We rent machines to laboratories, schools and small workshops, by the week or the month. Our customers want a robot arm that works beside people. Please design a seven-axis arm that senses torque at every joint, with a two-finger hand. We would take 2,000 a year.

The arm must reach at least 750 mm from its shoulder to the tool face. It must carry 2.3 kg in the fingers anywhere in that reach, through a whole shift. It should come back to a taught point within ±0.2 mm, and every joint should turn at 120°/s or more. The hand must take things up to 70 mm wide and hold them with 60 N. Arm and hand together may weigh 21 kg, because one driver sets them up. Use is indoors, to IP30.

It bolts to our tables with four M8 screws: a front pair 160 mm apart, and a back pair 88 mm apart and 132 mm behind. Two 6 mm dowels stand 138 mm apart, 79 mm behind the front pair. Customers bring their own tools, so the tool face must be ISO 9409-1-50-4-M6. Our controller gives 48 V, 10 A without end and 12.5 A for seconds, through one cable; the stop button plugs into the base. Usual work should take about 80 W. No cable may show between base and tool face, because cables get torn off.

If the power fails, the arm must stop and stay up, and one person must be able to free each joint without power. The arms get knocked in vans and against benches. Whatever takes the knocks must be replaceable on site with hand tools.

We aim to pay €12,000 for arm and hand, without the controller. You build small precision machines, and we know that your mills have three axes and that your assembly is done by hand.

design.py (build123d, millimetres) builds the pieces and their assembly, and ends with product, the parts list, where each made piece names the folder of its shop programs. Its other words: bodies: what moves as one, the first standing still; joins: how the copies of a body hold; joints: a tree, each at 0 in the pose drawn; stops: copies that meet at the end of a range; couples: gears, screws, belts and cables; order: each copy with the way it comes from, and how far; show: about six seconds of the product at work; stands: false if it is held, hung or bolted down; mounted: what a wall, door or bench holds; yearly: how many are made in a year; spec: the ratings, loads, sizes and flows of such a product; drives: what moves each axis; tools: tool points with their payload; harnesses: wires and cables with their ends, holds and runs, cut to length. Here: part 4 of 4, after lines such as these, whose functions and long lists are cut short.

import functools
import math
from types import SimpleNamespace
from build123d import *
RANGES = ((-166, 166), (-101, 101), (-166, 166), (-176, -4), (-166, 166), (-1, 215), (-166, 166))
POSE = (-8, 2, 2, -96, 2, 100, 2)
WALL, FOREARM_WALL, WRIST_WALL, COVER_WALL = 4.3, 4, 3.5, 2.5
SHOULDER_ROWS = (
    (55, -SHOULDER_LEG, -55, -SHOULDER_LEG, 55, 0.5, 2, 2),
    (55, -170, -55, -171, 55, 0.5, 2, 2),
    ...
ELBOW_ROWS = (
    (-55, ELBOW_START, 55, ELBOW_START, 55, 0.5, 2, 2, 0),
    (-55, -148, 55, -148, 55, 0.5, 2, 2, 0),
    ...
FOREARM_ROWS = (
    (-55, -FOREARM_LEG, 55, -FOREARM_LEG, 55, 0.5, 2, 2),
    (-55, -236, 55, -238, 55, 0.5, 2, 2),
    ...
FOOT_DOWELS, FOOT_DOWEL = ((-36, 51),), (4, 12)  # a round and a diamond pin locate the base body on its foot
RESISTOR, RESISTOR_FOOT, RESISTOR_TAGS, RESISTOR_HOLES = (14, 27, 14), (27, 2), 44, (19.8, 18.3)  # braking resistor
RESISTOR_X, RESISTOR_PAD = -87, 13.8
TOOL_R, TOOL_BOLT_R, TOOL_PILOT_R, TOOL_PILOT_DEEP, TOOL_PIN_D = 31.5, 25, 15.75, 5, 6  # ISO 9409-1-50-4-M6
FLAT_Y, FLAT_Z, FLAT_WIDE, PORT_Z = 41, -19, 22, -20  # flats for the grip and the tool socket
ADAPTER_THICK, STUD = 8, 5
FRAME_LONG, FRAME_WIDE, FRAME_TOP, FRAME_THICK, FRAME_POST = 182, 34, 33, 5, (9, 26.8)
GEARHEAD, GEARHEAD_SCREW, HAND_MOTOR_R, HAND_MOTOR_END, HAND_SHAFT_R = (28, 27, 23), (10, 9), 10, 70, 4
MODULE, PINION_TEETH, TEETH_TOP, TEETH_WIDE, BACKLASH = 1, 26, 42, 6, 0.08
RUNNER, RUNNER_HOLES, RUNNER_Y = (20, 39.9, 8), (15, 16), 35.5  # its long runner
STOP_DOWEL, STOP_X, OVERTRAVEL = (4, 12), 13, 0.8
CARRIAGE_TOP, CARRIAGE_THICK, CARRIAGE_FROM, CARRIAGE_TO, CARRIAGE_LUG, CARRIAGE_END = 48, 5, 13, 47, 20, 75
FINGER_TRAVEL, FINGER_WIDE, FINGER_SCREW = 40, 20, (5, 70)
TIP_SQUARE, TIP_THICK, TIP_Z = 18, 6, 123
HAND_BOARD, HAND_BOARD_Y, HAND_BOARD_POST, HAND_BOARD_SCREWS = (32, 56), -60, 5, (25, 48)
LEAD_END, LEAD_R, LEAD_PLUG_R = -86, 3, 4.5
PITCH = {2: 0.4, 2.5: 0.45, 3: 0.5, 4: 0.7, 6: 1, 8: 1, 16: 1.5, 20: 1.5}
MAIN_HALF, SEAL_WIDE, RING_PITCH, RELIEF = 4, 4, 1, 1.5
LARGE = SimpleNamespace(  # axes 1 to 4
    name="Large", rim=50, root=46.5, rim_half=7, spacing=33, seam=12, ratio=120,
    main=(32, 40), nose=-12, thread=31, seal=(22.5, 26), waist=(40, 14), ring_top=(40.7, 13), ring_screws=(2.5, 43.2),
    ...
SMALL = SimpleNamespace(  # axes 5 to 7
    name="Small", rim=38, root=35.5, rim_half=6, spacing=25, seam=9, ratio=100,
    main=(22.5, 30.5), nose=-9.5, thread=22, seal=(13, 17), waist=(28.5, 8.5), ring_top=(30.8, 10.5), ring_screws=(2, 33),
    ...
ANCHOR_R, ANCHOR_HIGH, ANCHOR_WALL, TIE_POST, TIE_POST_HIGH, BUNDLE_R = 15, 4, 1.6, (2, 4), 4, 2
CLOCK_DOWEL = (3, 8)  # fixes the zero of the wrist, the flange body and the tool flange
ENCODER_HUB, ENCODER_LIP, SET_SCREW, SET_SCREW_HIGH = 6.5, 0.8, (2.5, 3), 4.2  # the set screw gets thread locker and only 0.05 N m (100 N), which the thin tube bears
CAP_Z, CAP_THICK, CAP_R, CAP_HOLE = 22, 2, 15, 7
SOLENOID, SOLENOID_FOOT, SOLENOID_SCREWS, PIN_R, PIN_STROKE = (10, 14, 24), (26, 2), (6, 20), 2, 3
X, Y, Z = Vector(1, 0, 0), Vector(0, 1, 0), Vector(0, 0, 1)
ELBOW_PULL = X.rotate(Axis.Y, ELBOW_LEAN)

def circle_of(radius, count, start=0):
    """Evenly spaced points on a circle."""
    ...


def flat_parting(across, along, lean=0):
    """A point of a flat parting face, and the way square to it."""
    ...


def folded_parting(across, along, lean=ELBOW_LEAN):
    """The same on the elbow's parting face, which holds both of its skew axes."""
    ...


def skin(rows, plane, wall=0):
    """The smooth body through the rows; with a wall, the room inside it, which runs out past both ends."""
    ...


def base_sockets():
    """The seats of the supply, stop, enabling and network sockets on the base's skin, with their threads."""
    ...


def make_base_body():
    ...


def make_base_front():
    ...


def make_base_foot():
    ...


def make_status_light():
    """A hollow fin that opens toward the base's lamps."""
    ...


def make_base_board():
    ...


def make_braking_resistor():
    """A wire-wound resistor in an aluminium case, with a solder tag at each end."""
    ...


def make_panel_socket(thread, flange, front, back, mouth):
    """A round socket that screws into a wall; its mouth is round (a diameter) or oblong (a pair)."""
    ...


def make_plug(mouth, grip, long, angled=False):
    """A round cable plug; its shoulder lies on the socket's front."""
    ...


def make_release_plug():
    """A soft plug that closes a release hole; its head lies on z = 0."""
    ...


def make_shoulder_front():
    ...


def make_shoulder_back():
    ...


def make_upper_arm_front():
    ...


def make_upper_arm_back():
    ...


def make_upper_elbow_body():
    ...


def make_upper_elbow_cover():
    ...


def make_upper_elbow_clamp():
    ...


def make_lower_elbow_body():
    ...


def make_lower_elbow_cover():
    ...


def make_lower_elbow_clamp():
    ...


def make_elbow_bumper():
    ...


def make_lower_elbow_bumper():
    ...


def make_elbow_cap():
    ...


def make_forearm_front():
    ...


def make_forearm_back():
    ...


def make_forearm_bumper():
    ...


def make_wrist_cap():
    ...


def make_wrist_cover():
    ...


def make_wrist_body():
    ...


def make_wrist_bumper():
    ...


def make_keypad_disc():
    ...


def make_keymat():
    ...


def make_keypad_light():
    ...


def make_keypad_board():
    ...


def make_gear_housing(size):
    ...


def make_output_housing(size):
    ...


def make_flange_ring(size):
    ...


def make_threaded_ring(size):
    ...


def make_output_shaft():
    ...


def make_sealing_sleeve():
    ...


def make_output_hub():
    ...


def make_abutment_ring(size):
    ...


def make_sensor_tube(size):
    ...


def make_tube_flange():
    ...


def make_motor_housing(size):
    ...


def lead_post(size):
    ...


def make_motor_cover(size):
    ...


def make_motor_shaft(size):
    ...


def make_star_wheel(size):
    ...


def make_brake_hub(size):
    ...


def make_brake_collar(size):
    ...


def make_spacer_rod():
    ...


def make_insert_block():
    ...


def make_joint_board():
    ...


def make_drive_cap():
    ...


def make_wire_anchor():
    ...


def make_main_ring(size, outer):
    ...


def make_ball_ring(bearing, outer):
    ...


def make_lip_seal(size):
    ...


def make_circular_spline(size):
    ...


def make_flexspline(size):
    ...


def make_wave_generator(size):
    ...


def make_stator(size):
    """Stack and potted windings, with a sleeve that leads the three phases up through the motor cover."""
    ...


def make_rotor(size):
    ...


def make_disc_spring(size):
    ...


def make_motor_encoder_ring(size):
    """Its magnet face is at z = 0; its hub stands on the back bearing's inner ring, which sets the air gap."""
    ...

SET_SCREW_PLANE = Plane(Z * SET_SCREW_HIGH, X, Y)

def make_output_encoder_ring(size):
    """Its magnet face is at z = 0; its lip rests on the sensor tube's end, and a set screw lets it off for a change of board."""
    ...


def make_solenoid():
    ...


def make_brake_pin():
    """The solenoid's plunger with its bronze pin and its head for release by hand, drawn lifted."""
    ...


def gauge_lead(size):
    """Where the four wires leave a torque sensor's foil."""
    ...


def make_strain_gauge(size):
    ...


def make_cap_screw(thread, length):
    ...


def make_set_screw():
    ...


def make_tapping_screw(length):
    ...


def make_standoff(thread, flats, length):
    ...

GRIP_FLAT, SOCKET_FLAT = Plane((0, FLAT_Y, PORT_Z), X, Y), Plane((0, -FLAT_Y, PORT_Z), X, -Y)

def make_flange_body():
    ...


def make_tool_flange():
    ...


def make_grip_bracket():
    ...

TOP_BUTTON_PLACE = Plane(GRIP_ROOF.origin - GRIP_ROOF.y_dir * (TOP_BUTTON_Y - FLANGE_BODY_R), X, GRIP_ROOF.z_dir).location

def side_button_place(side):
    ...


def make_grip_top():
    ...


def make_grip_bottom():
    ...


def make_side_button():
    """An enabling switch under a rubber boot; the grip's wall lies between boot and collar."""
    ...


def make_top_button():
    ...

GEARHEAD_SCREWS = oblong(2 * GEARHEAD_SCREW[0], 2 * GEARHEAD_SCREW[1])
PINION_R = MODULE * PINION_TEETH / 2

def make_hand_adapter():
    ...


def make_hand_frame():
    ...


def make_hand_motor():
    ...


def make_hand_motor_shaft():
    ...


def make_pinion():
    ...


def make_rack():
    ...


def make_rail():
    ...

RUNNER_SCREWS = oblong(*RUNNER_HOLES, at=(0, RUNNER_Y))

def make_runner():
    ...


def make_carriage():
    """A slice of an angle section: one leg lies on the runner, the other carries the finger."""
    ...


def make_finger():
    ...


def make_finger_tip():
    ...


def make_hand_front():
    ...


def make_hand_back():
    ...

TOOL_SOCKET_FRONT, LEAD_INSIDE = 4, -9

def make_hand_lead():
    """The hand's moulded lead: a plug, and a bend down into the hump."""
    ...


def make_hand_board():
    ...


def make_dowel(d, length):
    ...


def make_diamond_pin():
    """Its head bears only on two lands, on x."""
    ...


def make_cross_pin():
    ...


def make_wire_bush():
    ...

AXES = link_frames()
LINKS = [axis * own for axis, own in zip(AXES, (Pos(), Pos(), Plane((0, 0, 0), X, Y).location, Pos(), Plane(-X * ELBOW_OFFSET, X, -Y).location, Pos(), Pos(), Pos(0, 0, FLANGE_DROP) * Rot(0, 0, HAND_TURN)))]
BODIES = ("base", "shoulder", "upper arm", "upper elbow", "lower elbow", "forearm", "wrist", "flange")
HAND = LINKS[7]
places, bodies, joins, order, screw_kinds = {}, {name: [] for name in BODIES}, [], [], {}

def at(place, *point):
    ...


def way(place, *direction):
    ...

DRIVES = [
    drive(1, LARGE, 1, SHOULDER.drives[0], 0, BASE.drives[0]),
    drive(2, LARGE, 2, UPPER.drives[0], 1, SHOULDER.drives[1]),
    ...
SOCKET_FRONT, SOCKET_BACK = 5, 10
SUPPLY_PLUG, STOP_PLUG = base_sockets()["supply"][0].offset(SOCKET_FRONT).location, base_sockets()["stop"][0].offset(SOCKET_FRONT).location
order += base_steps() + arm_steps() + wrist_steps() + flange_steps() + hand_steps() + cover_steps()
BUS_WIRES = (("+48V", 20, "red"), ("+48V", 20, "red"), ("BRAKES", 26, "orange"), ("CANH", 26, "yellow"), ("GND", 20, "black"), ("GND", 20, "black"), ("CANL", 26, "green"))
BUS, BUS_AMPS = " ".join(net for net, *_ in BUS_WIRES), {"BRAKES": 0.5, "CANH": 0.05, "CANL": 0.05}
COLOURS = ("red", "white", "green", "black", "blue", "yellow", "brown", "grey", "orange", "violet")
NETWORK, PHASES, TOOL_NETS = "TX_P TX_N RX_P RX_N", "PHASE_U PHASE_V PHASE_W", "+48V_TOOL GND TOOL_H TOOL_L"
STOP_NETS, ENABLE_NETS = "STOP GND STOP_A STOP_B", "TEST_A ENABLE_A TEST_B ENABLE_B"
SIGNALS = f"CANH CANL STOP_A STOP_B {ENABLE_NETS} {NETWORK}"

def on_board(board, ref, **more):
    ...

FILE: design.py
def terminal(copy, by, place, point, out, row, pitch=1):
    return {"on": copy, "by": by, "at": at(place, *point), "out": way(place, out), "row": way(place, row), "pitch": pitch}


def contacts(copy, place, back, count, radius):
    """The solder cups behind a round socket."""
    pins = {str(k): at(place, x, y, -back) for k, (x, y) in enumerate(circle_of(radius, count), 1)}
    return {"on": copy, "by": "solder", "at": at(place, 0, 0, -back), "out": way(place, -Z), "pins": pins}


def bus(start, end, amps):
    return [[net, f"{start}.{k}", f"{end}.{k}", f"AWG{gauge} PTFE flex {colour}", BUS_AMPS.get(net, amps / 2)] for k, (net, gauge, colour) in enumerate(BUS_WIRES, 1)]


def strands(nets, start, end, size="AWG30", amps=0.01, first=1):
    """Wires pin to pin, from pin first of the start on."""
    return [[net, f"{start}.{first + k}", f"{end}.{k + 1}", f"{size} PTFE flex {COLOURS[k % len(COLOURS)]}", amps] for k, net in enumerate(nets.split())]


def inside(link, *points):
    return [at(LINKS[link], *point) for point in points]


def harness(name, after, ends, runs, wires, holds=()):
    return {"name": name, "after": after, "ends": ends, "holds": dict(holds), "runs": runs, "wires": wires}


def through(whole, d, plug, **later):
    """Leads a harness along a drive's bore in a braided sleeve, tied at both ends; the four wires of the torque bridge join it there."""
    cap, anchor, gauge, torque = (f"{name}{d.axis}" for name in ("cap", "anchor", "gauge", "torque"))
    whole["holds"][cap] = {"tie": d.cap, "at": at(d.top, 0, 0, CAP_Z + 4), "along": way(d.top, Z), **later}
    whole["holds"][anchor] = {"tie": d.anchor, "at": at(d.out, 0, 0, d.anchor_z - 2), "along": way(d.out, Z), **later}
    whole["ends"] |= {gauge: terminal(d.gauge, "solder", d.out, gauge_lead(d.size), -Z, Y, 0.7), torque: on_board(d.board, "J5", **later)}
    whole["ends"][plug] |= {"fitted_in_place": True, **later}
    whole["runs"] += [{"via": [anchor, 156 if d.size is LARGE else 103, cap], "cover": "braid"}, [cap, 38, at(d.top, -9, 9 if plug == "in" else -5, 38), plug]]
    whole["runs"] += [[cap, 45, at(d.top, -1, 15, 35), torque], [gauge, 29, at(d.out, 7, 0, d.anchor_z - 10), anchor]]
    whole["wires"] += strands("+3V3 BRIDGE_P BRIDGE_N GND", gauge, torque)
    return whole


def taped(copy, room, point, toward, along, onward):
    """Where a harness is taped to a shell's inner wall, and its free length from there on."""
    spot, normal = max(room.find_intersection_points(Axis(point, toward)), key=lambda hit: hit[0].dot(toward))
    return SimpleNamespace(copy=copy, spot=spot - normal * BUNDLE_R, along=along - normal * along.dot(normal), onward=onward)


def link_harness(name, first, length, points, amps, after=None):
    """The bus from one drive's board to the next; it passes the bores of those of the two whose motor lies on the far side."""
    near, far = DRIVES[first - 1 : first + 1]
    leaves, enters = near.fixed != BODIES[first], far.fixed != BODIES[first]
    run, holds = [f"anchor{near.axis}" if leaves else "out", length], {}
    for point in points:
        if isinstance(point, SimpleNamespace):
            holds["tape"] = {"by": "tape", "on": point.copy, "at": at(LINKS[first], point.spot), "along": way(LINKS[first], point.along), "after": f"@drive {far.axis}"}
            run += ["tape", point.onward]
        else:
            run += inside(first, point)
    run.append(f"anchor{far.axis}" if enters else "in")
    whole = harness(name, after or f"@drive {far.axis}", {"out": on_board(near.board, "J2"), "in": on_board(far.board, "J1")}, [{"via": run, "cover": "twisted"}], bus("out", "in", amps), holds)
    if leaves:
        through(whole, near, "out")
    return through(whole, far, "in", after=f"@drive {far.axis}") if enters else whole


def neck(*points):
    return [folded_parting(across, along)[0] for across, along in points]


def base_harnesses():
    out, seats = [], {name: LINKS[0] * plane.location for name, (plane, _) in base_sockets().items()}
    ends = {"socket": contacts("Supply socket-1", seats["supply"], SOCKET_BACK, 14, 6.5), "power": on_board("Base board-1", "J1"), "signals": on_board("Base board-1", "J6")}
    wires = [["+48V_IN", "socket.1", "power.2", "AWG16 PTFE flex red", 10], ["GND", "socket.2", "power.1", "AWG16 PTFE flex black", 10]]
    runs = [["socket", 60, *inside(0, (-80, 0, 50)), "power"], {"via": ["socket", 80, *inside(0, (-90, 10, 42), (-66, 14, 42)), "signals"], "cover": "twisted"}]
    out.append(harness("Supply", "@foot", ends, runs, wires + strands(SIGNALS, "socket", "signals", "AWG28", first=3)))
    tags = {f"tag{k}": terminal("Braking resistor-1", "solder", LINKS[0], (RESISTOR_X, side * (RESISTOR_TAGS / 2 - 2), RESISTOR_PAD + RESISTOR[2] / 2 + 1.5), Z, X) for k, side in ((1, 1), (2, -1))}
    runs, wires = [["board", 90, "tag1"], ["board", 70, "tag2"]], [[net, f"board.{k}", f"tag{k}.1", "AWG20 PTFE flex brown", 2] for k, net in ((1, "+48V"), (2, "DUMP"))]
    out.append(harness("Braking resistor", "Braking resistor-1", {"board": on_board("Base board-1", "J7"), **tags}, runs, wires))
    for name, copy, ref, nets, back, length in (
        ("stop", "Safety socket-1", "J3", STOP_NETS, SOCKET_BACK, 45),
        ("enable", "Safety socket-2", "J4", ENABLE_NETS, SOCKET_BACK, 45),
        ("network", "Network socket-1", "J5", NETWORK, SOCKET_BACK + 4, 40),
    ):
        ends = {"socket": contacts(copy, seats[name], back, 4, 2.5), "board": on_board("Base board-1", ref)}
        out.append(harness(name.title(), "@foot", ends, [{"via": ["socket", length, "board"], "cover": "twisted"}], strands(nets, "socket", "board", "AWG28")))
    ends = {"out": on_board("Base board-1", "J2"), "in": on_board(DRIVES[0].board, "J1")}
    return [*out, through(harness("Base", "@drive 1", ends, [{"via": ["out", 45, "anchor1"], "cover": "twisted"}], bus("out", "in", 10)), DRIVES[0], "in")]


def drive_harnesses(d):
    motor = {"motor": terminal(d.stator, "lead", d.top, (*lead_post(d.size), 2), Z, X, 1.2), "board": on_board(d.board, "J3")}
    brake = {"coil": terminal(d.solenoid, "lead", d.top, (d.size.pin, -SOLENOID[1] / 2, 22), -Y, X), "board": on_board(d.board, "J4")}
    return [
        harness(f"Motor {d.axis}", d.board, motor, [["motor", 45, at(d.top, -1, -28, 30), "board"]], strands(PHASES, "motor", "board", "AWG20", 5 if d.size is LARGE else 1.6)),
        harness(f"Brake {d.axis}", d.board, brake, [["coil", 18, "board"]], strands("BRAKES COIL", "coil", "board", "AWG28", 0.07)),
    ]


def flange_harness():
    """The tool socket's and the grip's wires; their fork lies loose behind the bracket's bush, and is drawn out to solder the buttons."""
    d = DRIVES[-1]
    ends = {"out": on_board(d.board, "J7"), "tool": contacts("Tool socket-1", HAND * SOCKET_FLAT.location, 6, 4, 1.7)}
    ends |= {name: terminal(f"Enabling button-{k}", "solder", HAND * side_button_place(side), (0, 0, -8), -Z, X, 2) for k, (name, side) in enumerate((("left", 1), ("right", -1)), 1)}
    ends["mode"] = terminal("Mode button-1", "solder", HAND * TOP_BUTTON_PLACE, (0, 0, -6), -Z, X, 3)
    runs = [{"via": ["anchor7", 55, "tool"], "cover": "twisted"}, {"via": ["anchor7", 55, *inside(7, (0, 30, PORT_Z)), "fork"], "cover": "sleeve"}]
    runs += [["fork", 23, "left"], ["fork", 23, "right"], ["fork", 40, *inside(7, (13, 50, -24), (12, 50, -33)), "mode"]]
    pairs = [("TEST_A", "out.5", "left.1"), ("PINCH_A", "left.2", "right.1"), ("ENABLE_A", "right.2", "out.6")]
    pairs += [("TEST_B", "out.7", "left.3"), ("PINCH_B", "left.4", "right.3"), ("ENABLE_B", "right.4", "out.8"), ("MODE", "out.9", "mode.1"), ("GND", "out.10", "mode.2")]
    wires = strands(TOOL_NETS, "out", "tool", "AWG26", 0.5) + [[*pair, f"AWG30 PTFE flex {colour}", 0.01] for pair, colour in zip(pairs, COLOURS[::-1])]
    return through(harness("Flange", "@drive 7", ends, runs, wires, {"fork": {"on": "Grip bracket-1", "after": "Enabling button-1", "at": at(HAND, 0, FLAT_Y + 6, PORT_Z), "along": way(HAND, Y)}}), d, "out")


def hand_harnesses():
    keypad = {"board": on_board(DRIVES[-1].board, "J6"), "keys": on_board("Keypad board-1", "J1")}
    lead = {"lead": terminal("Hand lead-1", "lead", HAND, (0, LEAD_END, LEAD_INSIDE), Z, X), "board": on_board("Hand board-1", "J1")}
    motor = {"motor": terminal("Hand motor-1", "lead", HAND, (0, -GEARHEAD[1] / 2, 16), -Y, X), "board": on_board("Hand board-1", "J2")}
    return [
        harness("Keypad", "@keypad", keypad, [["board", 85, "keys"]], strands("+3V3 KEYS PAD LAMP GND", "board", "keys", "AWG28")),
        harness("Hand", "Hand lead-1", lead, [["lead", 35, "board"]], strands("+48V GND CANH CANL", "lead", "board", "AWG26", 0.5)),
        harness("Hand motor", "Hand board-1", motor, [["motor", 35, "board"]], strands(f"{PHASES} +3V3 HALL_U HALL_V HALL_W GND", "motor", "board", "AWG28", 0.3)),
    ]


def outside_cable(name, socket, by, place, point, out, kind, d, nets, bow, far):
    ends = {"plug": {"on": socket, "drawn": f"{name} plug-1", "by": by, "at": at(LINKS[0] * place, *point), "out": way(LINKS[0] * place, out)}, "far": {"by": "open", "at": far, "out": list(X)}}
    heavy = {1: ("red 1.5 mm2", 10), 2: ("black 1.5 mm2", 10)} if name == "Supply" else {}
    ends["plug"] |= {"amps": 16, "mm2": 1.5} if heavy else {}
    cores = [[net, str(k), str(k), *heavy.get(k, (COLOURS[(k - 1) % len(COLOURS)], 0.01))] for k, net in enumerate(nets.split(), 1)]
    return {"name": f"{name} cable", "ends": ends, "runs": [["plug", *bow, "far"]], "cables": [{"kind": kind, "d": d, "from": "plug", "to": "far", "cores": cores}]}


ELBOW_ROOM = skin(ELBOW_ROWS, folded_parting, WALL)
harnesses = [
    *base_harnesses(),
    link_harness("Shoulder", 1, 105, [taped("Shoulder back-1", skin(SHOULDER_ROWS, flat_parting, WALL), (-18, -60, -48), -Y, Z, 70)], 10),
    link_harness("Upper arm", 2, 150, [(0, -100, -28), (0, -75, -50), (0, -45, -72)], 10),
    link_harness("Upper elbow", 3, 90, [taped("Upper elbow body-1", ELBOW_ROOM, *neck((48, -62)), ELBOW_PULL, X + Y + Z, 90), *neck((78, -16))], 7.5, "@drive 3"),
    link_harness("Lower elbow", 4, 105, [*neck((92, -38), (75, -45)), taped("Lower elbow body-1", ELBOW_ROOM, *neck((40, -72)), ELBOW_PULL, X + Y + Z, 80)], 3.5),
    link_harness("Forearm", 5, 105, [(0, 35, -155), taped("Forearm back-1", skin(FOREARM_ROWS, flat_parting, FOREARM_WALL), (0, 64, -112), -X, Z, 130), (0, 76, -62), (0, 96, -36)], 2.5),
    link_harness("Wrist", 6, 130, [(15, 0, 23), (38, 0, 20), (48, 10, 12), (52, 24, -4), (62, 38, -12)], 1.5),
    flange_harness(),
    *hand_harnesses(),
    *(one for d in DRIVES for one in drive_harnesses(d)),
    # The supply cable is a hybrid of two power cores and six twisted pairs.
    outside_cable("Supply", "Supply socket-1", "M17 14", SUPPLY_PLUG, (36, 0, 26), X, "14x0.25 screened cable", 10, f"+48V_IN GND {SIGNALS}", (372, [-200, 130, 30]), [-400, 120, 5]),
    outside_cable("Safety", "Safety socket-1", "M12 4", STOP_PLUG, (0, 0, 38), Z, "4x0.34 cable", 6, STOP_NETS, (318, [-250, 60, 35]), [-400, 95, 3]),
]


def copies(name, piece):
    return [place * piece for place in places[name]]


if __name__ == "__main__":
    assembly = Compound(
        children=[
            *copies("Large gear housing", make_gear_housing(LARGE)),  # Large gear housing
            *copies("Large lip seal", make_lip_seal(LARGE)),  # Large lip seal
            *copies("Large circular spline", make_circular_spline(LARGE)),  # Large circular spline
            *copies("Large main bearing inner ring", make_main_ring(LARGE, False)),  # Large main bearing inner ring
            *copies("Large threaded ring", make_threaded_ring(LARGE)),  # Large threaded ring
            *copies("Large flange ring", make_flange_ring(LARGE)),  # Large flange ring
            *copies("Large main bearing outer ring", make_main_ring(LARGE, True)),  # Large main bearing outer ring
            *copies("Large output housing", make_output_housing(LARGE)),  # Large output housing
            *copies("Large flexspline", make_flexspline(LARGE)),  # Large flexspline
            *copies("Large abutment ring", make_abutment_ring(LARGE)),  # Large abutment ring
            *copies("Large sensor tube", make_sensor_tube(LARGE)),  # Large sensor tube
            *copies("Large strain gauge", make_strain_gauge(LARGE)),  # Large strain gauge
            *copies("Output shaft", make_output_shaft()),  # Output shaft
            *copies("Sealing sleeve", make_sealing_sleeve()),  # Sealing sleeve
            *copies("Tube flange", make_tube_flange()),  # Tube flange
            *copies("Large motor housing", make_motor_housing(LARGE)),  # Large motor housing
            *copies("Large stator", make_stator(LARGE)),  # Large stator
            *copies("Large motor cover", make_motor_cover(LARGE)),  # Large motor cover
            *copies("Large motor shaft", make_motor_shaft(LARGE)),  # Large motor shaft
            *copies("Large rotor", make_rotor(LARGE)),  # Large rotor
            *copies("Large star wheel", make_star_wheel(LARGE)),  # Large star wheel
            *copies("Large brake hub", make_brake_hub(LARGE)),  # Large brake hub
            *copies("Large brake collar", make_brake_collar(LARGE)),  # Large brake collar
            *copies("Large disc spring", make_disc_spring(LARGE)),  # Large disc spring
            *copies("Large wave generator", make_wave_generator(LARGE)),  # Large wave generator
            *copies("Large front bearing inner ring", make_ball_ring(LARGE.front_bearing, False)),  # Large front bearing inner ring
            *copies("Large front bearing outer ring", make_ball_ring(LARGE.front_bearing, True)),  # Large front bearing outer ring
            *copies("Large back bearing inner ring", make_ball_ring(LARGE.back_bearing, False)),  # Large back bearing inner ring
            *copies("Large back bearing outer ring", make_ball_ring(LARGE.back_bearing, True)),  # Large back bearing outer ring
            *copies("Large motor encoder ring", make_motor_encoder_ring(LARGE)),  # Large motor encoder ring
            *copies("Large output encoder ring", make_output_encoder_ring(LARGE)),  # Large output encoder ring
            *copies("Brake solenoid", make_solenoid()),  # Brake solenoid
            *copies("Brake pin", make_brake_pin()),  # Brake pin
            *copies("Spacer rod", make_spacer_rod()),  # Spacer rod
            *copies("Joint board", make_joint_board()),  # Joint board
            *copies("Drive cap", make_drive_cap()),  # Drive cap
            *copies("Wire anchor", make_wire_anchor()),  # Wire anchor
            *copies("Insert block", make_insert_block()),  # Insert block
            *copies("Small gear housing", make_gear_housing(SMALL)),  # Small gear housing
            *copies("Small lip seal", make_lip_seal(SMALL)),  # Small lip seal
            *copies("Small circular spline", make_circular_spline(SMALL)),  # Small circular spline
            *copies("Small main bearing inner ring", make_main_ring(SMALL, False)),  # Small main bearing inner ring
            *copies("Small threaded ring", make_threaded_ring(SMALL)),  # Small threaded ring
            *copies("Small flange ring", make_flange_ring(SMALL)),  # Small flange ring
            *copies("Small main bearing outer ring", make_main_ring(SMALL, True)),  # Small main bearing outer ring
            *copies("Small output housing", make_output_housing(SMALL)),  # Small output housing
            *copies("Small flexspline", make_flexspline(SMALL)),  # Small flexspline
            *copies("Small abutment ring", make_abutment_ring(SMALL)),  # Small abutment ring
            *copies("Small sensor tube", make_sensor_tube(SMALL)),  # Small sensor tube
            *copies("Small strain gauge", make_strain_gauge(SMALL)),  # Small strain gauge
            *copies("Output hub", make_output_hub()),  # Output hub
            *copies("Small motor housing", make_motor_housing(SMALL)),  # Small motor housing
            *copies("Small stator", make_stator(SMALL)),  # Small stator
            *copies("Small motor cover", make_motor_cover(SMALL)),  # Small motor cover
            *copies("Small motor shaft", make_motor_shaft(SMALL)),  # Small motor shaft
            *copies("Small rotor", make_rotor(SMALL)),  # Small rotor
            *copies("Small star wheel", make_star_wheel(SMALL)),  # Small star wheel
            *copies("Small brake hub", make_brake_hub(SMALL)),  # Small brake hub
            *copies("Small brake collar", make_brake_collar(SMALL)),  # Small brake collar
            *copies("Small disc spring", make_disc_spring(SMALL)),  # Small disc spring
            *copies("Small wave generator", make_wave_generator(SMALL)),  # Small wave generator
            *copies("Small front bearing inner ring", make_ball_ring(SMALL.front_bearing, False)),  # Small front bearing inner ring
            *copies("Small front bearing outer ring", make_ball_ring(SMALL.front_bearing, True)),  # Small front bearing outer ring
            *copies("Small back bearing inner ring", make_ball_ring(SMALL.back_bearing, False)),  # Small back bearing inner ring
            *copies("Small back bearing outer ring", make_ball_ring(SMALL.back_bearing, True)),  # Small back bearing outer ring
            *copies("Small motor encoder ring", make_motor_encoder_ring(SMALL)),  # Small motor encoder ring
            *copies("Small output encoder ring", make_output_encoder_ring(SMALL)),  # Small output encoder ring
            *copies("Base body", make_base_body()),  # Base body
            *copies("Supply socket", make_panel_socket(20, 25, SOCKET_FRONT, SOCKET_BACK, 16)),  # Supply socket
            *copies("Safety socket", make_panel_socket(16, 19, SOCKET_FRONT, SOCKET_BACK, 12)),  # Safety socket
            *copies("Network socket", make_panel_socket(20, 25, 2, SOCKET_BACK + 4, (12, 9))),  # Network socket
            *copies("Base foot", make_base_foot()),  # Base foot
            *copies("Base board", make_base_board()),  # Base board
            *copies("Braking resistor", make_braking_resistor()),  # Braking resistor
            *copies("Status light", make_status_light()),  # Status light
            *copies("Base front", make_base_front()),  # Base front
            *copies("Shoulder back", make_shoulder_back()),  # Shoulder back
            *copies("Shoulder front", make_shoulder_front()),  # Shoulder front
            *copies("Upper arm back", make_upper_arm_back()),  # Upper arm back
            *copies("Upper arm front", make_upper_arm_front()),  # Upper arm front
            *copies("Upper elbow body", make_upper_elbow_body()),  # Upper elbow body
            *copies("Upper elbow clamp", make_upper_elbow_clamp()),  # Upper elbow clamp
            *copies("Upper elbow cover", make_upper_elbow_cover()),  # Upper elbow cover
            *copies("Lower elbow body", make_lower_elbow_body()),  # Lower elbow body
            *copies("Lower elbow clamp", make_lower_elbow_clamp()),  # Lower elbow clamp
            *copies("Lower elbow cover", make_lower_elbow_cover()),  # Lower elbow cover
            *copies("Forearm back", make_forearm_back()),  # Forearm back
            *copies("Forearm front", make_forearm_front()),  # Forearm front
            *copies("Keypad disc", make_keypad_disc()),  # Keypad disc
            *copies("Keymat", make_keymat()),  # Keymat
            *copies("Keypad light", make_keypad_light()),  # Keypad light
            *copies("Keypad board", make_keypad_board()),  # Keypad board
            *copies("Wrist cover", make_wrist_cover()),  # Wrist cover
            *copies("Wrist body", make_wrist_body()),  # Wrist body
            *copies("Flange body", make_flange_body()),  # Flange body
            *copies("Tool socket", make_panel_socket(8, 11, TOOL_SOCKET_FRONT, 6, 6)),  # Tool socket
            *copies("Grip bracket", make_grip_bracket()),  # Grip bracket
            *copies("Wire bush", make_wire_bush()),  # Wire bush
            *copies("Grip top", make_grip_top()),  # Grip top
            *copies("Mode button", make_top_button()),  # Mode button
            *copies("Enabling button", make_side_button()),  # Enabling button
            *copies("Grip bottom", make_grip_bottom()),  # Grip bottom
            *copies("Tool flange", make_tool_flange()),  # Tool flange
            *copies("Hand frame", make_hand_frame()),  # Hand frame
            *copies("Hand motor", make_hand_motor()),  # Hand motor
            *copies("Hand motor shaft", make_hand_motor_shaft()),  # Hand motor shaft
            *copies("Pinion", make_pinion()),  # Pinion
            *copies("Cross pin", make_cross_pin()),  # Cross pin
            *copies("Board post", make_standoff(2.5, 5, HAND_BOARD_POST)),  # Board post
            *copies("Hand board", make_hand_board()),  # Hand board
            *copies("Hand adapter", make_hand_adapter()),  # Hand adapter
            *copies("Dowel pin", make_dowel(TOOL_PIN_D, 12)),  # Dowel pin
            *copies("Frame post", make_standoff(3, 5.5, FRAME_TOP - ADAPTER_THICK)),  # Frame post
            *copies("Runner", make_runner()),  # Runner
            *copies("Rail", make_rail()),  # Rail
            *copies("Rack", make_rack()),  # Rack
            *copies("Carriage", make_carriage()),  # Carriage
            *copies("Finger", make_finger()),  # Finger
            *copies("Finger tip", make_finger_tip()),  # Finger tip
            *copies("Hand lead", make_hand_lead()),  # Hand lead
            *copies("Hand back", make_hand_back()),  # Hand back
            *copies("Hand front", make_hand_front()),  # Hand front
            *copies("Elbow bumper", make_elbow_bumper()),  # Elbow bumper
            *copies("Lower elbow bumper", make_lower_elbow_bumper()),  # Lower elbow bumper
            *copies("Release plug", make_release_plug()),  # Release plug
            *copies("Elbow cap", make_elbow_cap()),  # Elbow cap
            *copies("Forearm bumper", make_forearm_bumper()),  # Forearm bumper
            *copies("Wrist cap", make_wrist_cap()),  # Wrist cap
            *copies("Wrist bumper", make_wrist_bumper()),  # Wrist bumper
            *copies("Supply plug", make_plug(16, 24, 36, True)),  # Supply plug
            *copies("Safety plug", make_plug(12, 16, 38)),  # Safety plug
            *copies("Dowel 4x12", make_dowel(*FOOT_DOWEL)),  # Dowel 4x12
            *copies("Diamond pin", make_diamond_pin()),  # Diamond pin
            *copies("Dowel 2.5x6", make_dowel(*SMALL.spline_dowel)),  # Dowel 2.5x6
            *copies("Dowel 3x8", make_dowel(*CLOCK_DOWEL)),  # Dowel 3x8
            *copies("Set screw", make_set_screw()),  # Set screw
            *copies("Screw M4x10", make_cap_screw(4, 10)),  # Screw M4x10
            *copies("Screw M2.5x20", make_cap_screw(2.5, 20)),  # Screw M2.5x20
            *copies("Screw M3x10", make_cap_screw(3, 10)),  # Screw M3x10
            *copies("Screw M2x8", make_cap_screw(2, 8)),  # Screw M2x8
            *copies("Screw M2x5", make_cap_screw(2, 5)),  # Screw M2x5
            *copies("Screw M2.5x16", make_cap_screw(2.5, 16)),  # Screw M2.5x16
            *copies("Screw M2x16", make_cap_screw(2, 16)),  # Screw M2x16
            *copies("Screw M2.5x30", make_cap_screw(2.5, 30)),  # Screw M2.5x30
            *copies("Screw M3x8", make_cap_screw(3, 8)),  # Screw M3x8
            *copies("Screw M4x16", make_cap_screw(4, 16)),  # Screw M4x16
            *copies("Screw M3x12", make_cap_screw(3, 12)),  # Screw M3x12
            *copies("Tapping screw 2.2x6.5", make_tapping_screw(6.5)),  # Tapping screw 2.2x6.5
            *copies("Tapping screw 2.2x9.5", make_tapping_screw(9.5)),  # Tapping screw 2.2x9.5
            *copies("Screw M2.5x5", make_cap_screw(2.5, 5)),  # Screw M2.5x5
            *copies("Screw M6x12", make_cap_screw(6, 12)),  # Screw M6x12
            *copies("Screw M2.5x10", make_cap_screw(2.5, 10)),  # Screw M2.5x10
            *copies("Screw M3x6", make_cap_screw(3, 6)),  # Screw M3x6
            *copies("Screw M2.5x8", make_cap_screw(2.5, 8)),  # Screw M2.5x8
            *copies("Screw M2.5x6", make_cap_screw(2.5, 6)),  # Screw M2.5x6
        ]
    )


# ================================================================ product
def made(material, finish, *names):
    return {name: {"folder": name.lower().replace(" ", "_"), "material": material, "finish": finish} for name in names}


def bought(unit, material, finish, **grams):
    """The parts of one unit as it is sold."""
    return {name.replace("_", " "): {"bought": unit, "material": material, "finish": finish, "grams": mass} for name, mass in grams.items()}


def thread(male, d, start, end, pitch=None):
    return {"male": male, "d": d, "pitch": pitch or PITCH[d], "from": list(start), "to": list(end)}


def drive_pieces(size, gear, motor, bearings, newtons, grams):
    """What both sizes of drive consist of, with the catalogue names and masses of their bought units."""
    (inner, outer), (lip, seal), named = size.main, size.seal, lambda *names: [f"{size.name} {name}" for name in names]
    out = made("aluminium 6061-T6", "aluminium", *named("gear housing", "flange ring", "motor housing", "motor cover", "sensor tube"))
    out |= made("aluminium 7075-T6", "aluminium", *named("output housing")) | made("steel C45", "blackened steel", *named("threaded ring", "abutment ring"))
    out |= made("alloy steel 42CrMo4", "steel", *named("motor shaft", "brake hub", "brake collar")) | made("sintered steel", "steel", *named("star wheel"))
    units = (
        (gear, "alloy steel", "bright steel", ("circular spline", "flexspline", "wave generator")),
        (motor, "laminated steel, copper and magnets", "copper", ("stator",)),
        (motor, "steel ring with neodymium magnets", "nickel", ("rotor",)),
        (f"crossed roller bearing {2 * inner:g} x {2 * outer:g} x 8", "bearing steel", "ground steel", ("main bearing inner ring", "main bearing outer ring")),
        (f"shaft seal {2 * lip:g} x {2 * seal:g} x 4", "rubber NBR", "black rubber", ("lip seal",)),
        (f"nonius magnet ring of an encoder, 32 and 31 pole pairs, on a hub of bore {2 * size.back_bearing[0]:g}", "bonded ferrite on steel", "dark grey", ("motor encoder ring",)),
        (f"nonius magnet ring of an encoder, 32 and 31 pole pairs, on a hub of bore {2 * size.tube[1]:g}", "bonded ferrite on steel", "dark grey", ("output encoder ring",)),
        (f"strain gauge full bridge 1000 ohm 3.3 V, {'shear' if size is LARGE else 'spoke'} pattern, with a differential amplifier of gain 250 on its foil", "polyimide foil", "#c07820 plastic", ("strain gauge",)),
        (f"disc spring, ball bearing series, {2 * size.disc[1]:g} x {2 * size.disc[0]:g} x {size.disc[2]}, free height {size.disc_free}, {newtons} N", "spring steel", "blackened steel", ("disc spring",)),
    )
    masses = iter(grams)
    for unit, material, finish, names in units:
        out |= bought(unit, material, finish, **{name: next(masses) for name in named(*names)})
    for end, number in zip(("front", "back"), bearings):
        out |= {name: {"bought": f"BEARING {number}"} for name in named(f"{end} bearing inner ring", f"{end} bearing outer ring")}
    for name, male, top in zip(named("gear housing", "threaded ring"), (True, False), (-MAIN_HALF - 1.3, -MAIN_HALF)):
        out[name]["threads"] = [thread(male, 2 * size.thread, Z * size.nose, Z * top, RING_PITCH)]
    out[f"{size.name} output encoder ring"]["threads"] = [thread(False, SET_SCREW[0], *(SET_SCREW_PLANE.offset(size.tube[1] + wall).origin for wall in (SET_SCREW[1], 0)))]
    return out


SHELLS = ("Base foot", "Base body", "Base front", "Shoulder back", "Shoulder front", "Upper arm back", "Upper arm front", "Forearm back", "Forearm front", "Wrist body", "Wrist cover")
pieces = made("aluminium A380", "white paint", *SHELLS, *(f"{link} elbow {part}" for link in ("Upper", "Lower") for part in ("body", "cover", "clamp")))
pieces |= made("PC-ABS", "#4a5058 plastic", "Elbow bumper", "Lower elbow bumper", "Forearm bumper", "Wrist bumper", "Keypad disc")
pieces |= made("PC-ABS", "white plastic", "Elbow cap", "Wrist cap", "Grip top", "Grip bottom", "Hand front", "Hand back")
pieces |= made("PC", "#5aa8ff plastic", "Status light", "Keypad light") | made("silicone", "#3c424c rubber", "Keymat") | made("rubber NBR", "black rubber", "Finger tip")
pieces |= made("PA6", "black plastic", "Drive cap", "Wire anchor") | made("FR4", "green", "Joint board", "Base board", "Keypad board", "Hand board")
pieces |= made("aluminium 6061-T6", "aluminium", "Flange body", "Tool flange", "Tube flange", "Hand adapter", "Hand frame", "Carriage", "Grip bracket") | made("aluminium 6061-T6", "#8a8c8e aluminium", "Finger")

pieces |= made("alloy steel 42CrMo4", "steel", "Output shaft", "Output hub") | made("steel C45", "blackened steel", "Pinion", "Rack") | made("sintered steel", "steel", "Insert block")
pieces |= made("stainless steel 304", "stainless steel", "Sealing sleeve") | made("brass C360", "brass", "Spacer rod")
# Reducers, crossed roller bearings, encoder rings and gauge foils are made to the maker's order: their mounting sizes are not those of the stock items.
pieces |= drive_pieces(LARGE, "strain wave reducer, high-torque cup component set 20, 120 to 1, 52 N m, peak 113 N m", "frameless torque motor 68 x 15, 48 V, 0.7 N m at 5.6 A, peak 1.6 N m, 3400 rpm", (6805, 6804), 110, (155, 42, 78, 335, 68, 50, 52, 4, 13, 17, 1, 2.8))
pieces |= drive_pieces(SMALL, "strain wave reducer, high-torque cup component set 14, 100 to 1, 10 N m, peak 36 N m", "frameless torque motor 50 x 8, 48 V, 0.25 N m at 2.5 A, peak 0.7 N m, 4200 rpm", (6803, 6802), 81, (62, 19, 30, 95, 28, 36, 38, 2, 15, 18, 0.2, 1.4))
pieces |= bought("pull solenoid 48 V 3 W with return spring and bronze locking pin, stroke 3", "steel, copper and bronze", "zinc steel", Brake_solenoid=22, Brake_pin=4)
pieces |= bought("brushless worm gear motor 36 V 14 W, 2 N m, peak 4 N m, 40 rpm, Hall sensors, shaft 8 with cross hole", "steel, copper and magnets", "zinc steel", Hand_motor=135, Hand_motor_shaft=15)
pieces |= bought("profile rail and carriage miniature 9, long runner, rail 80 long, 2.55 kN, 18.6 N m", "stainless steel", "ground steel", Rail=30, Runner=26)
pieces |= bought("circular connector, 14 pins, panel, 60 V, 16 A on its two power pins", "brass and PA66", "nickel", Supply_socket=26) | bought("angled circular cable plug, 14 pins, 60 V, 16 A on its two power pins", "brass and PA66", "nickel", Supply_plug=60)
pieces |= bought("M12 socket with M16 wall thread, 4 poles, 250 V, 4 A", "brass and PA66", "nickel", Safety_socket=14) | bought("circular cable plug M12 A, 4 pins", "brass and TPU", "black plastic", Safety_plug=16)
pieces |= bought("RJ45 panel socket, round, M20", "PA66", "black plastic", Network_socket=12) | bought("circular connector M8, 4 pins, panel, 60 V, 3 A", "brass and PA66", "nickel", Tool_socket=4)
pieces |= bought("wire-wound resistor in an aluminium case, 10 ohm, 25 W, 250 W for 2 s", "aluminium and ceramic", "aluminium", Braking_resistor=14) | bought("insulating bush 5 x 3.2 x 10 with collar", "PA66", "white plastic", Wire_bush=0.2)
pieces |= bought("moulded M8 lead, 4 pins, 60 V, 3 A", "TPU and brass", "black plastic", Hand_lead=8)
pieces |= bought("silicone hole plug 4.2, head 5.2", "silicone", "#3c424c rubber", Release_plug=0.1)
pieces |= bought("three-position enabling switch with boot, two poles, 30 V, 0.1 A", "PA66", "black plastic", Enabling_button=5) | bought("snap-in push switch, 30 V, 0.1 A", "PA66", "#4a5058 plastic", Mode_button=1)
pieces |= bought("male-female hexagon standoff M3 x 25 + 5", "steel", "zinc steel", Frame_post=5) | bought("male-female hexagon standoff M2.5 x 5 + 5", "brass", "brass", Board_post=1)
pieces |= bought("diamond locating pin, shank 4 m6, head 3.95, 12 long", "hardened steel", "ground steel", Diamond_pin=0.9)
pieces |= {name: {"bought": f"TAPPING 2.2x{length}" if d == 2.2 else f"ISO4762 M{d}x{length}"} for name, (d, length) in screw_kinds.items()} | {"Dowel pin": {"bought": "ISO2338 6x12"}, "Cross pin": {"bought": "ISO2338 3x14"}}
pieces |= {f"Dowel {d}x{length}": {"bought": f"ISO2338 {d}x{length}"} for d, length in (FOOT_DOWEL, SMALL.spline_dowel, CLOCK_DOWEL)} | {"Set screw": {"bought": "ISO4026 M{}x{}".format(*SET_SCREW)}}
for name, listed in {
    "Supply socket": [thread(True, 20, Z * 0, -Z * SOCKET_BACK), thread(False, 16, Z * SOCKET_FRONT, Z * 0, 1)],
    "Safety socket": [thread(True, 16, Z * 0, -Z * SOCKET_BACK), thread(False, 12, Z * SOCKET_FRONT, Z * 0, 1)],
    "Network socket": [thread(True, 20, Z * 0, -Z * SOCKET_BACK)],
    "Tool socket": [thread(True, 8, Z * 0, -Z * 6)],
    "Supply plug": [thread(True, 16, Z * 0, -Z * 4, 1)],
    "Safety plug": [thread(True, 12, Z * 0, -Z * 4, 1)],
    "Frame post": [thread(True, 3, Z * 0, -Z * STUD), thread(False, 3, Z * 25, Z * 17)],
    "Board post": [thread(True, 2.5, Z * 0, -Z * STUD), thread(False, 2.5, Z * HAND_BOARD_POST, Z * 0.5)],
    "Hand motor": [thread(False, 3, (x, y, FRAME_TOP), (x, y, FRAME_TOP - 7)) for x, y in GEARHEAD_SCREWS],
    "Runner": [thread(False, 3, (x, y, CARRIAGE_TOP), (x, y, CARRIAGE_TOP - 3.5)) for x, y in RUNNER_SCREWS],
}.items():
    pieces[name]["threads"] = listed

joints, couples, drives, stops = [], [], [], []
for d, angle, (low, high) in zip(DRIVES, POSE, RANGES):
    name, frame, large = f"J{d.axis}", AXES[d.axis], d.size is LARGE
    line = {"at": at(d.case, 0, 0, 0), "axis": way(frame, Z)}
    joints.append({"name": name, "type": "hinge", "on": BODIES[d.axis - 1], "moves": BODIES[d.axis], **line, "range": [low - angle, high - angle]})
    joints.append({"name": f"{name} rotor", "type": "hinge", "on": d.fixed, "moves": f"rotor {d.axis}", **line})
    joints.append({"name": f"{name} clutch", "type": "hinge", "on": f"rotor {d.axis}", "moves": f"star wheel {d.axis}", **line, "holds_by": [d.discs[-1], d.wheel]})
    joints.append({"name": f"{name} brake", "type": "slide", "on": d.fixed, "moves": f"brake pin {d.axis}", "at": at(d.top, d.size.pin, 0, 10), "axis": way(d.top, -Z), "range": [0, PIN_STROKE]})
    couples.append({"follows": f"{name} rotor", "drive": name, "ratio": d.size.ratio * (1 if d.fixed == BODIES[d.axis] else -1), "between": [d.wave, d.cup], "unit": True})
    # Rated is the reducer's torque and peak the controller's limit; at 70% efficiency the large motor gives them at 5 and 8.3 A.
    drives.append({"joint": name, "by": [d.stator, d.rotor], "rated": 52 if large else 10, "peak": 87 if large else 12, "speed": 150 if large else 180, "brake": True})
    drives.append({"joint": f"{name} brake", "by": [d.solenoid, d.pin], "rated": 1, "peak": 4, "speed": 100})
    stops += [{"joint": f"{name} brake", "at": end, "between": [d.pin, d.solenoid]} for end in (0, PIN_STROKE)]

GRIP_TURN = math.degrees(FINGER_TRAVEL / PINION_R)
joints.append({"name": "grip", "type": "hinge", "on": "flange", "moves": "pinion", "at": at(HAND, 0, 0, FRAME_TOP), "axis": way(HAND, -Z), "range": [0, GRIP_TURN]})
drives.append({"joint": "grip", "by": ["Hand motor-1", "Hand motor shaft-1"], "rated": 1.8, "peak": 3.6, "speed": 220})  # 70 N and 50 mm/s at each finger, 140 N at most
for number, (body, side) in enumerate((("left finger", 1), ("right finger", -1)), 1):
    joints.append({"name": body, "type": "slide", "on": "flange", "moves": body, "at": at(HAND, 0, side * (FINGER_TRAVEL + RUNNER_Y), TEETH_TOP), "axis": way(HAND, -Y * side), "range": [0, FINGER_TRAVEL]})
    couples.append({"follows": body, "drive": "grip", "ratio": FINGER_TRAVEL / GRIP_TURN, "between": [f"Rack-{number}", "Pinion-1"]})
opened, closed = [name for name in bodies["flange"] if name.startswith("Dowel {}x{}".format(*STOP_DOWEL))]
stops += [{"joint": "left finger", "at": end, "between": ["Rack-1", pin]} for end, pin in ((0, opened), (FINGER_TRAVEL + OVERTRAVEL, closed))]


def move(angles, seconds, grip=0):
    return {"move": {**{f"J{k}": angle - drawn for k, (angle, drawn) in enumerate(zip(angles, POSE), 1)}, "grip": grip}, "seconds": seconds}


product = {
    "name": "Seven-axis torque-sensing arm with two-finger hand",
    "yearly": 2000,
    "pieces": pieces,
    "bodies": bodies,
    "joins": joins,
    "joints": joints,
    "couples": couples,
    "stops": stops,
    "drives": drives,
    "tools": [{"on": "Tool flange-1", "at": at(HAND, 0, 0, TIP_Z), "payload_kg": 2.3}],  # 3 kg at the flange, less the hand
    "harnesses": harnesses,
    "order": order,
    "show": [
        move((-25, 12, -12, -128, 4, 140, 5), 1.4),
        move((-25, 20, -12, -134, 6, 153, 5), 0.6),
        move((-25, 20, -12, -134, 6, 153, 5), 0.6, 120),
        move((5, -25, 20, -115, -35, 100, 70), 1.2, 120),
        move((35, 20, 15, -134, -10, 153, 120), 1.2, 120),
        move((35, 20, 15, -134, -10, 153, 120), 0.6),
        move(POSE, 1.4),
    ],
    "stands": False,
    "mounted": ["Base foot-1"],
    # The mass is that of the arm, 18 kg, and the hand; the power is that of usual work.
    "spec": {"grams": 18740, "volts": 48, "watts": 80, "ip": 30, "mates": [["Tool flange-1", "PCD 50"]]},
}
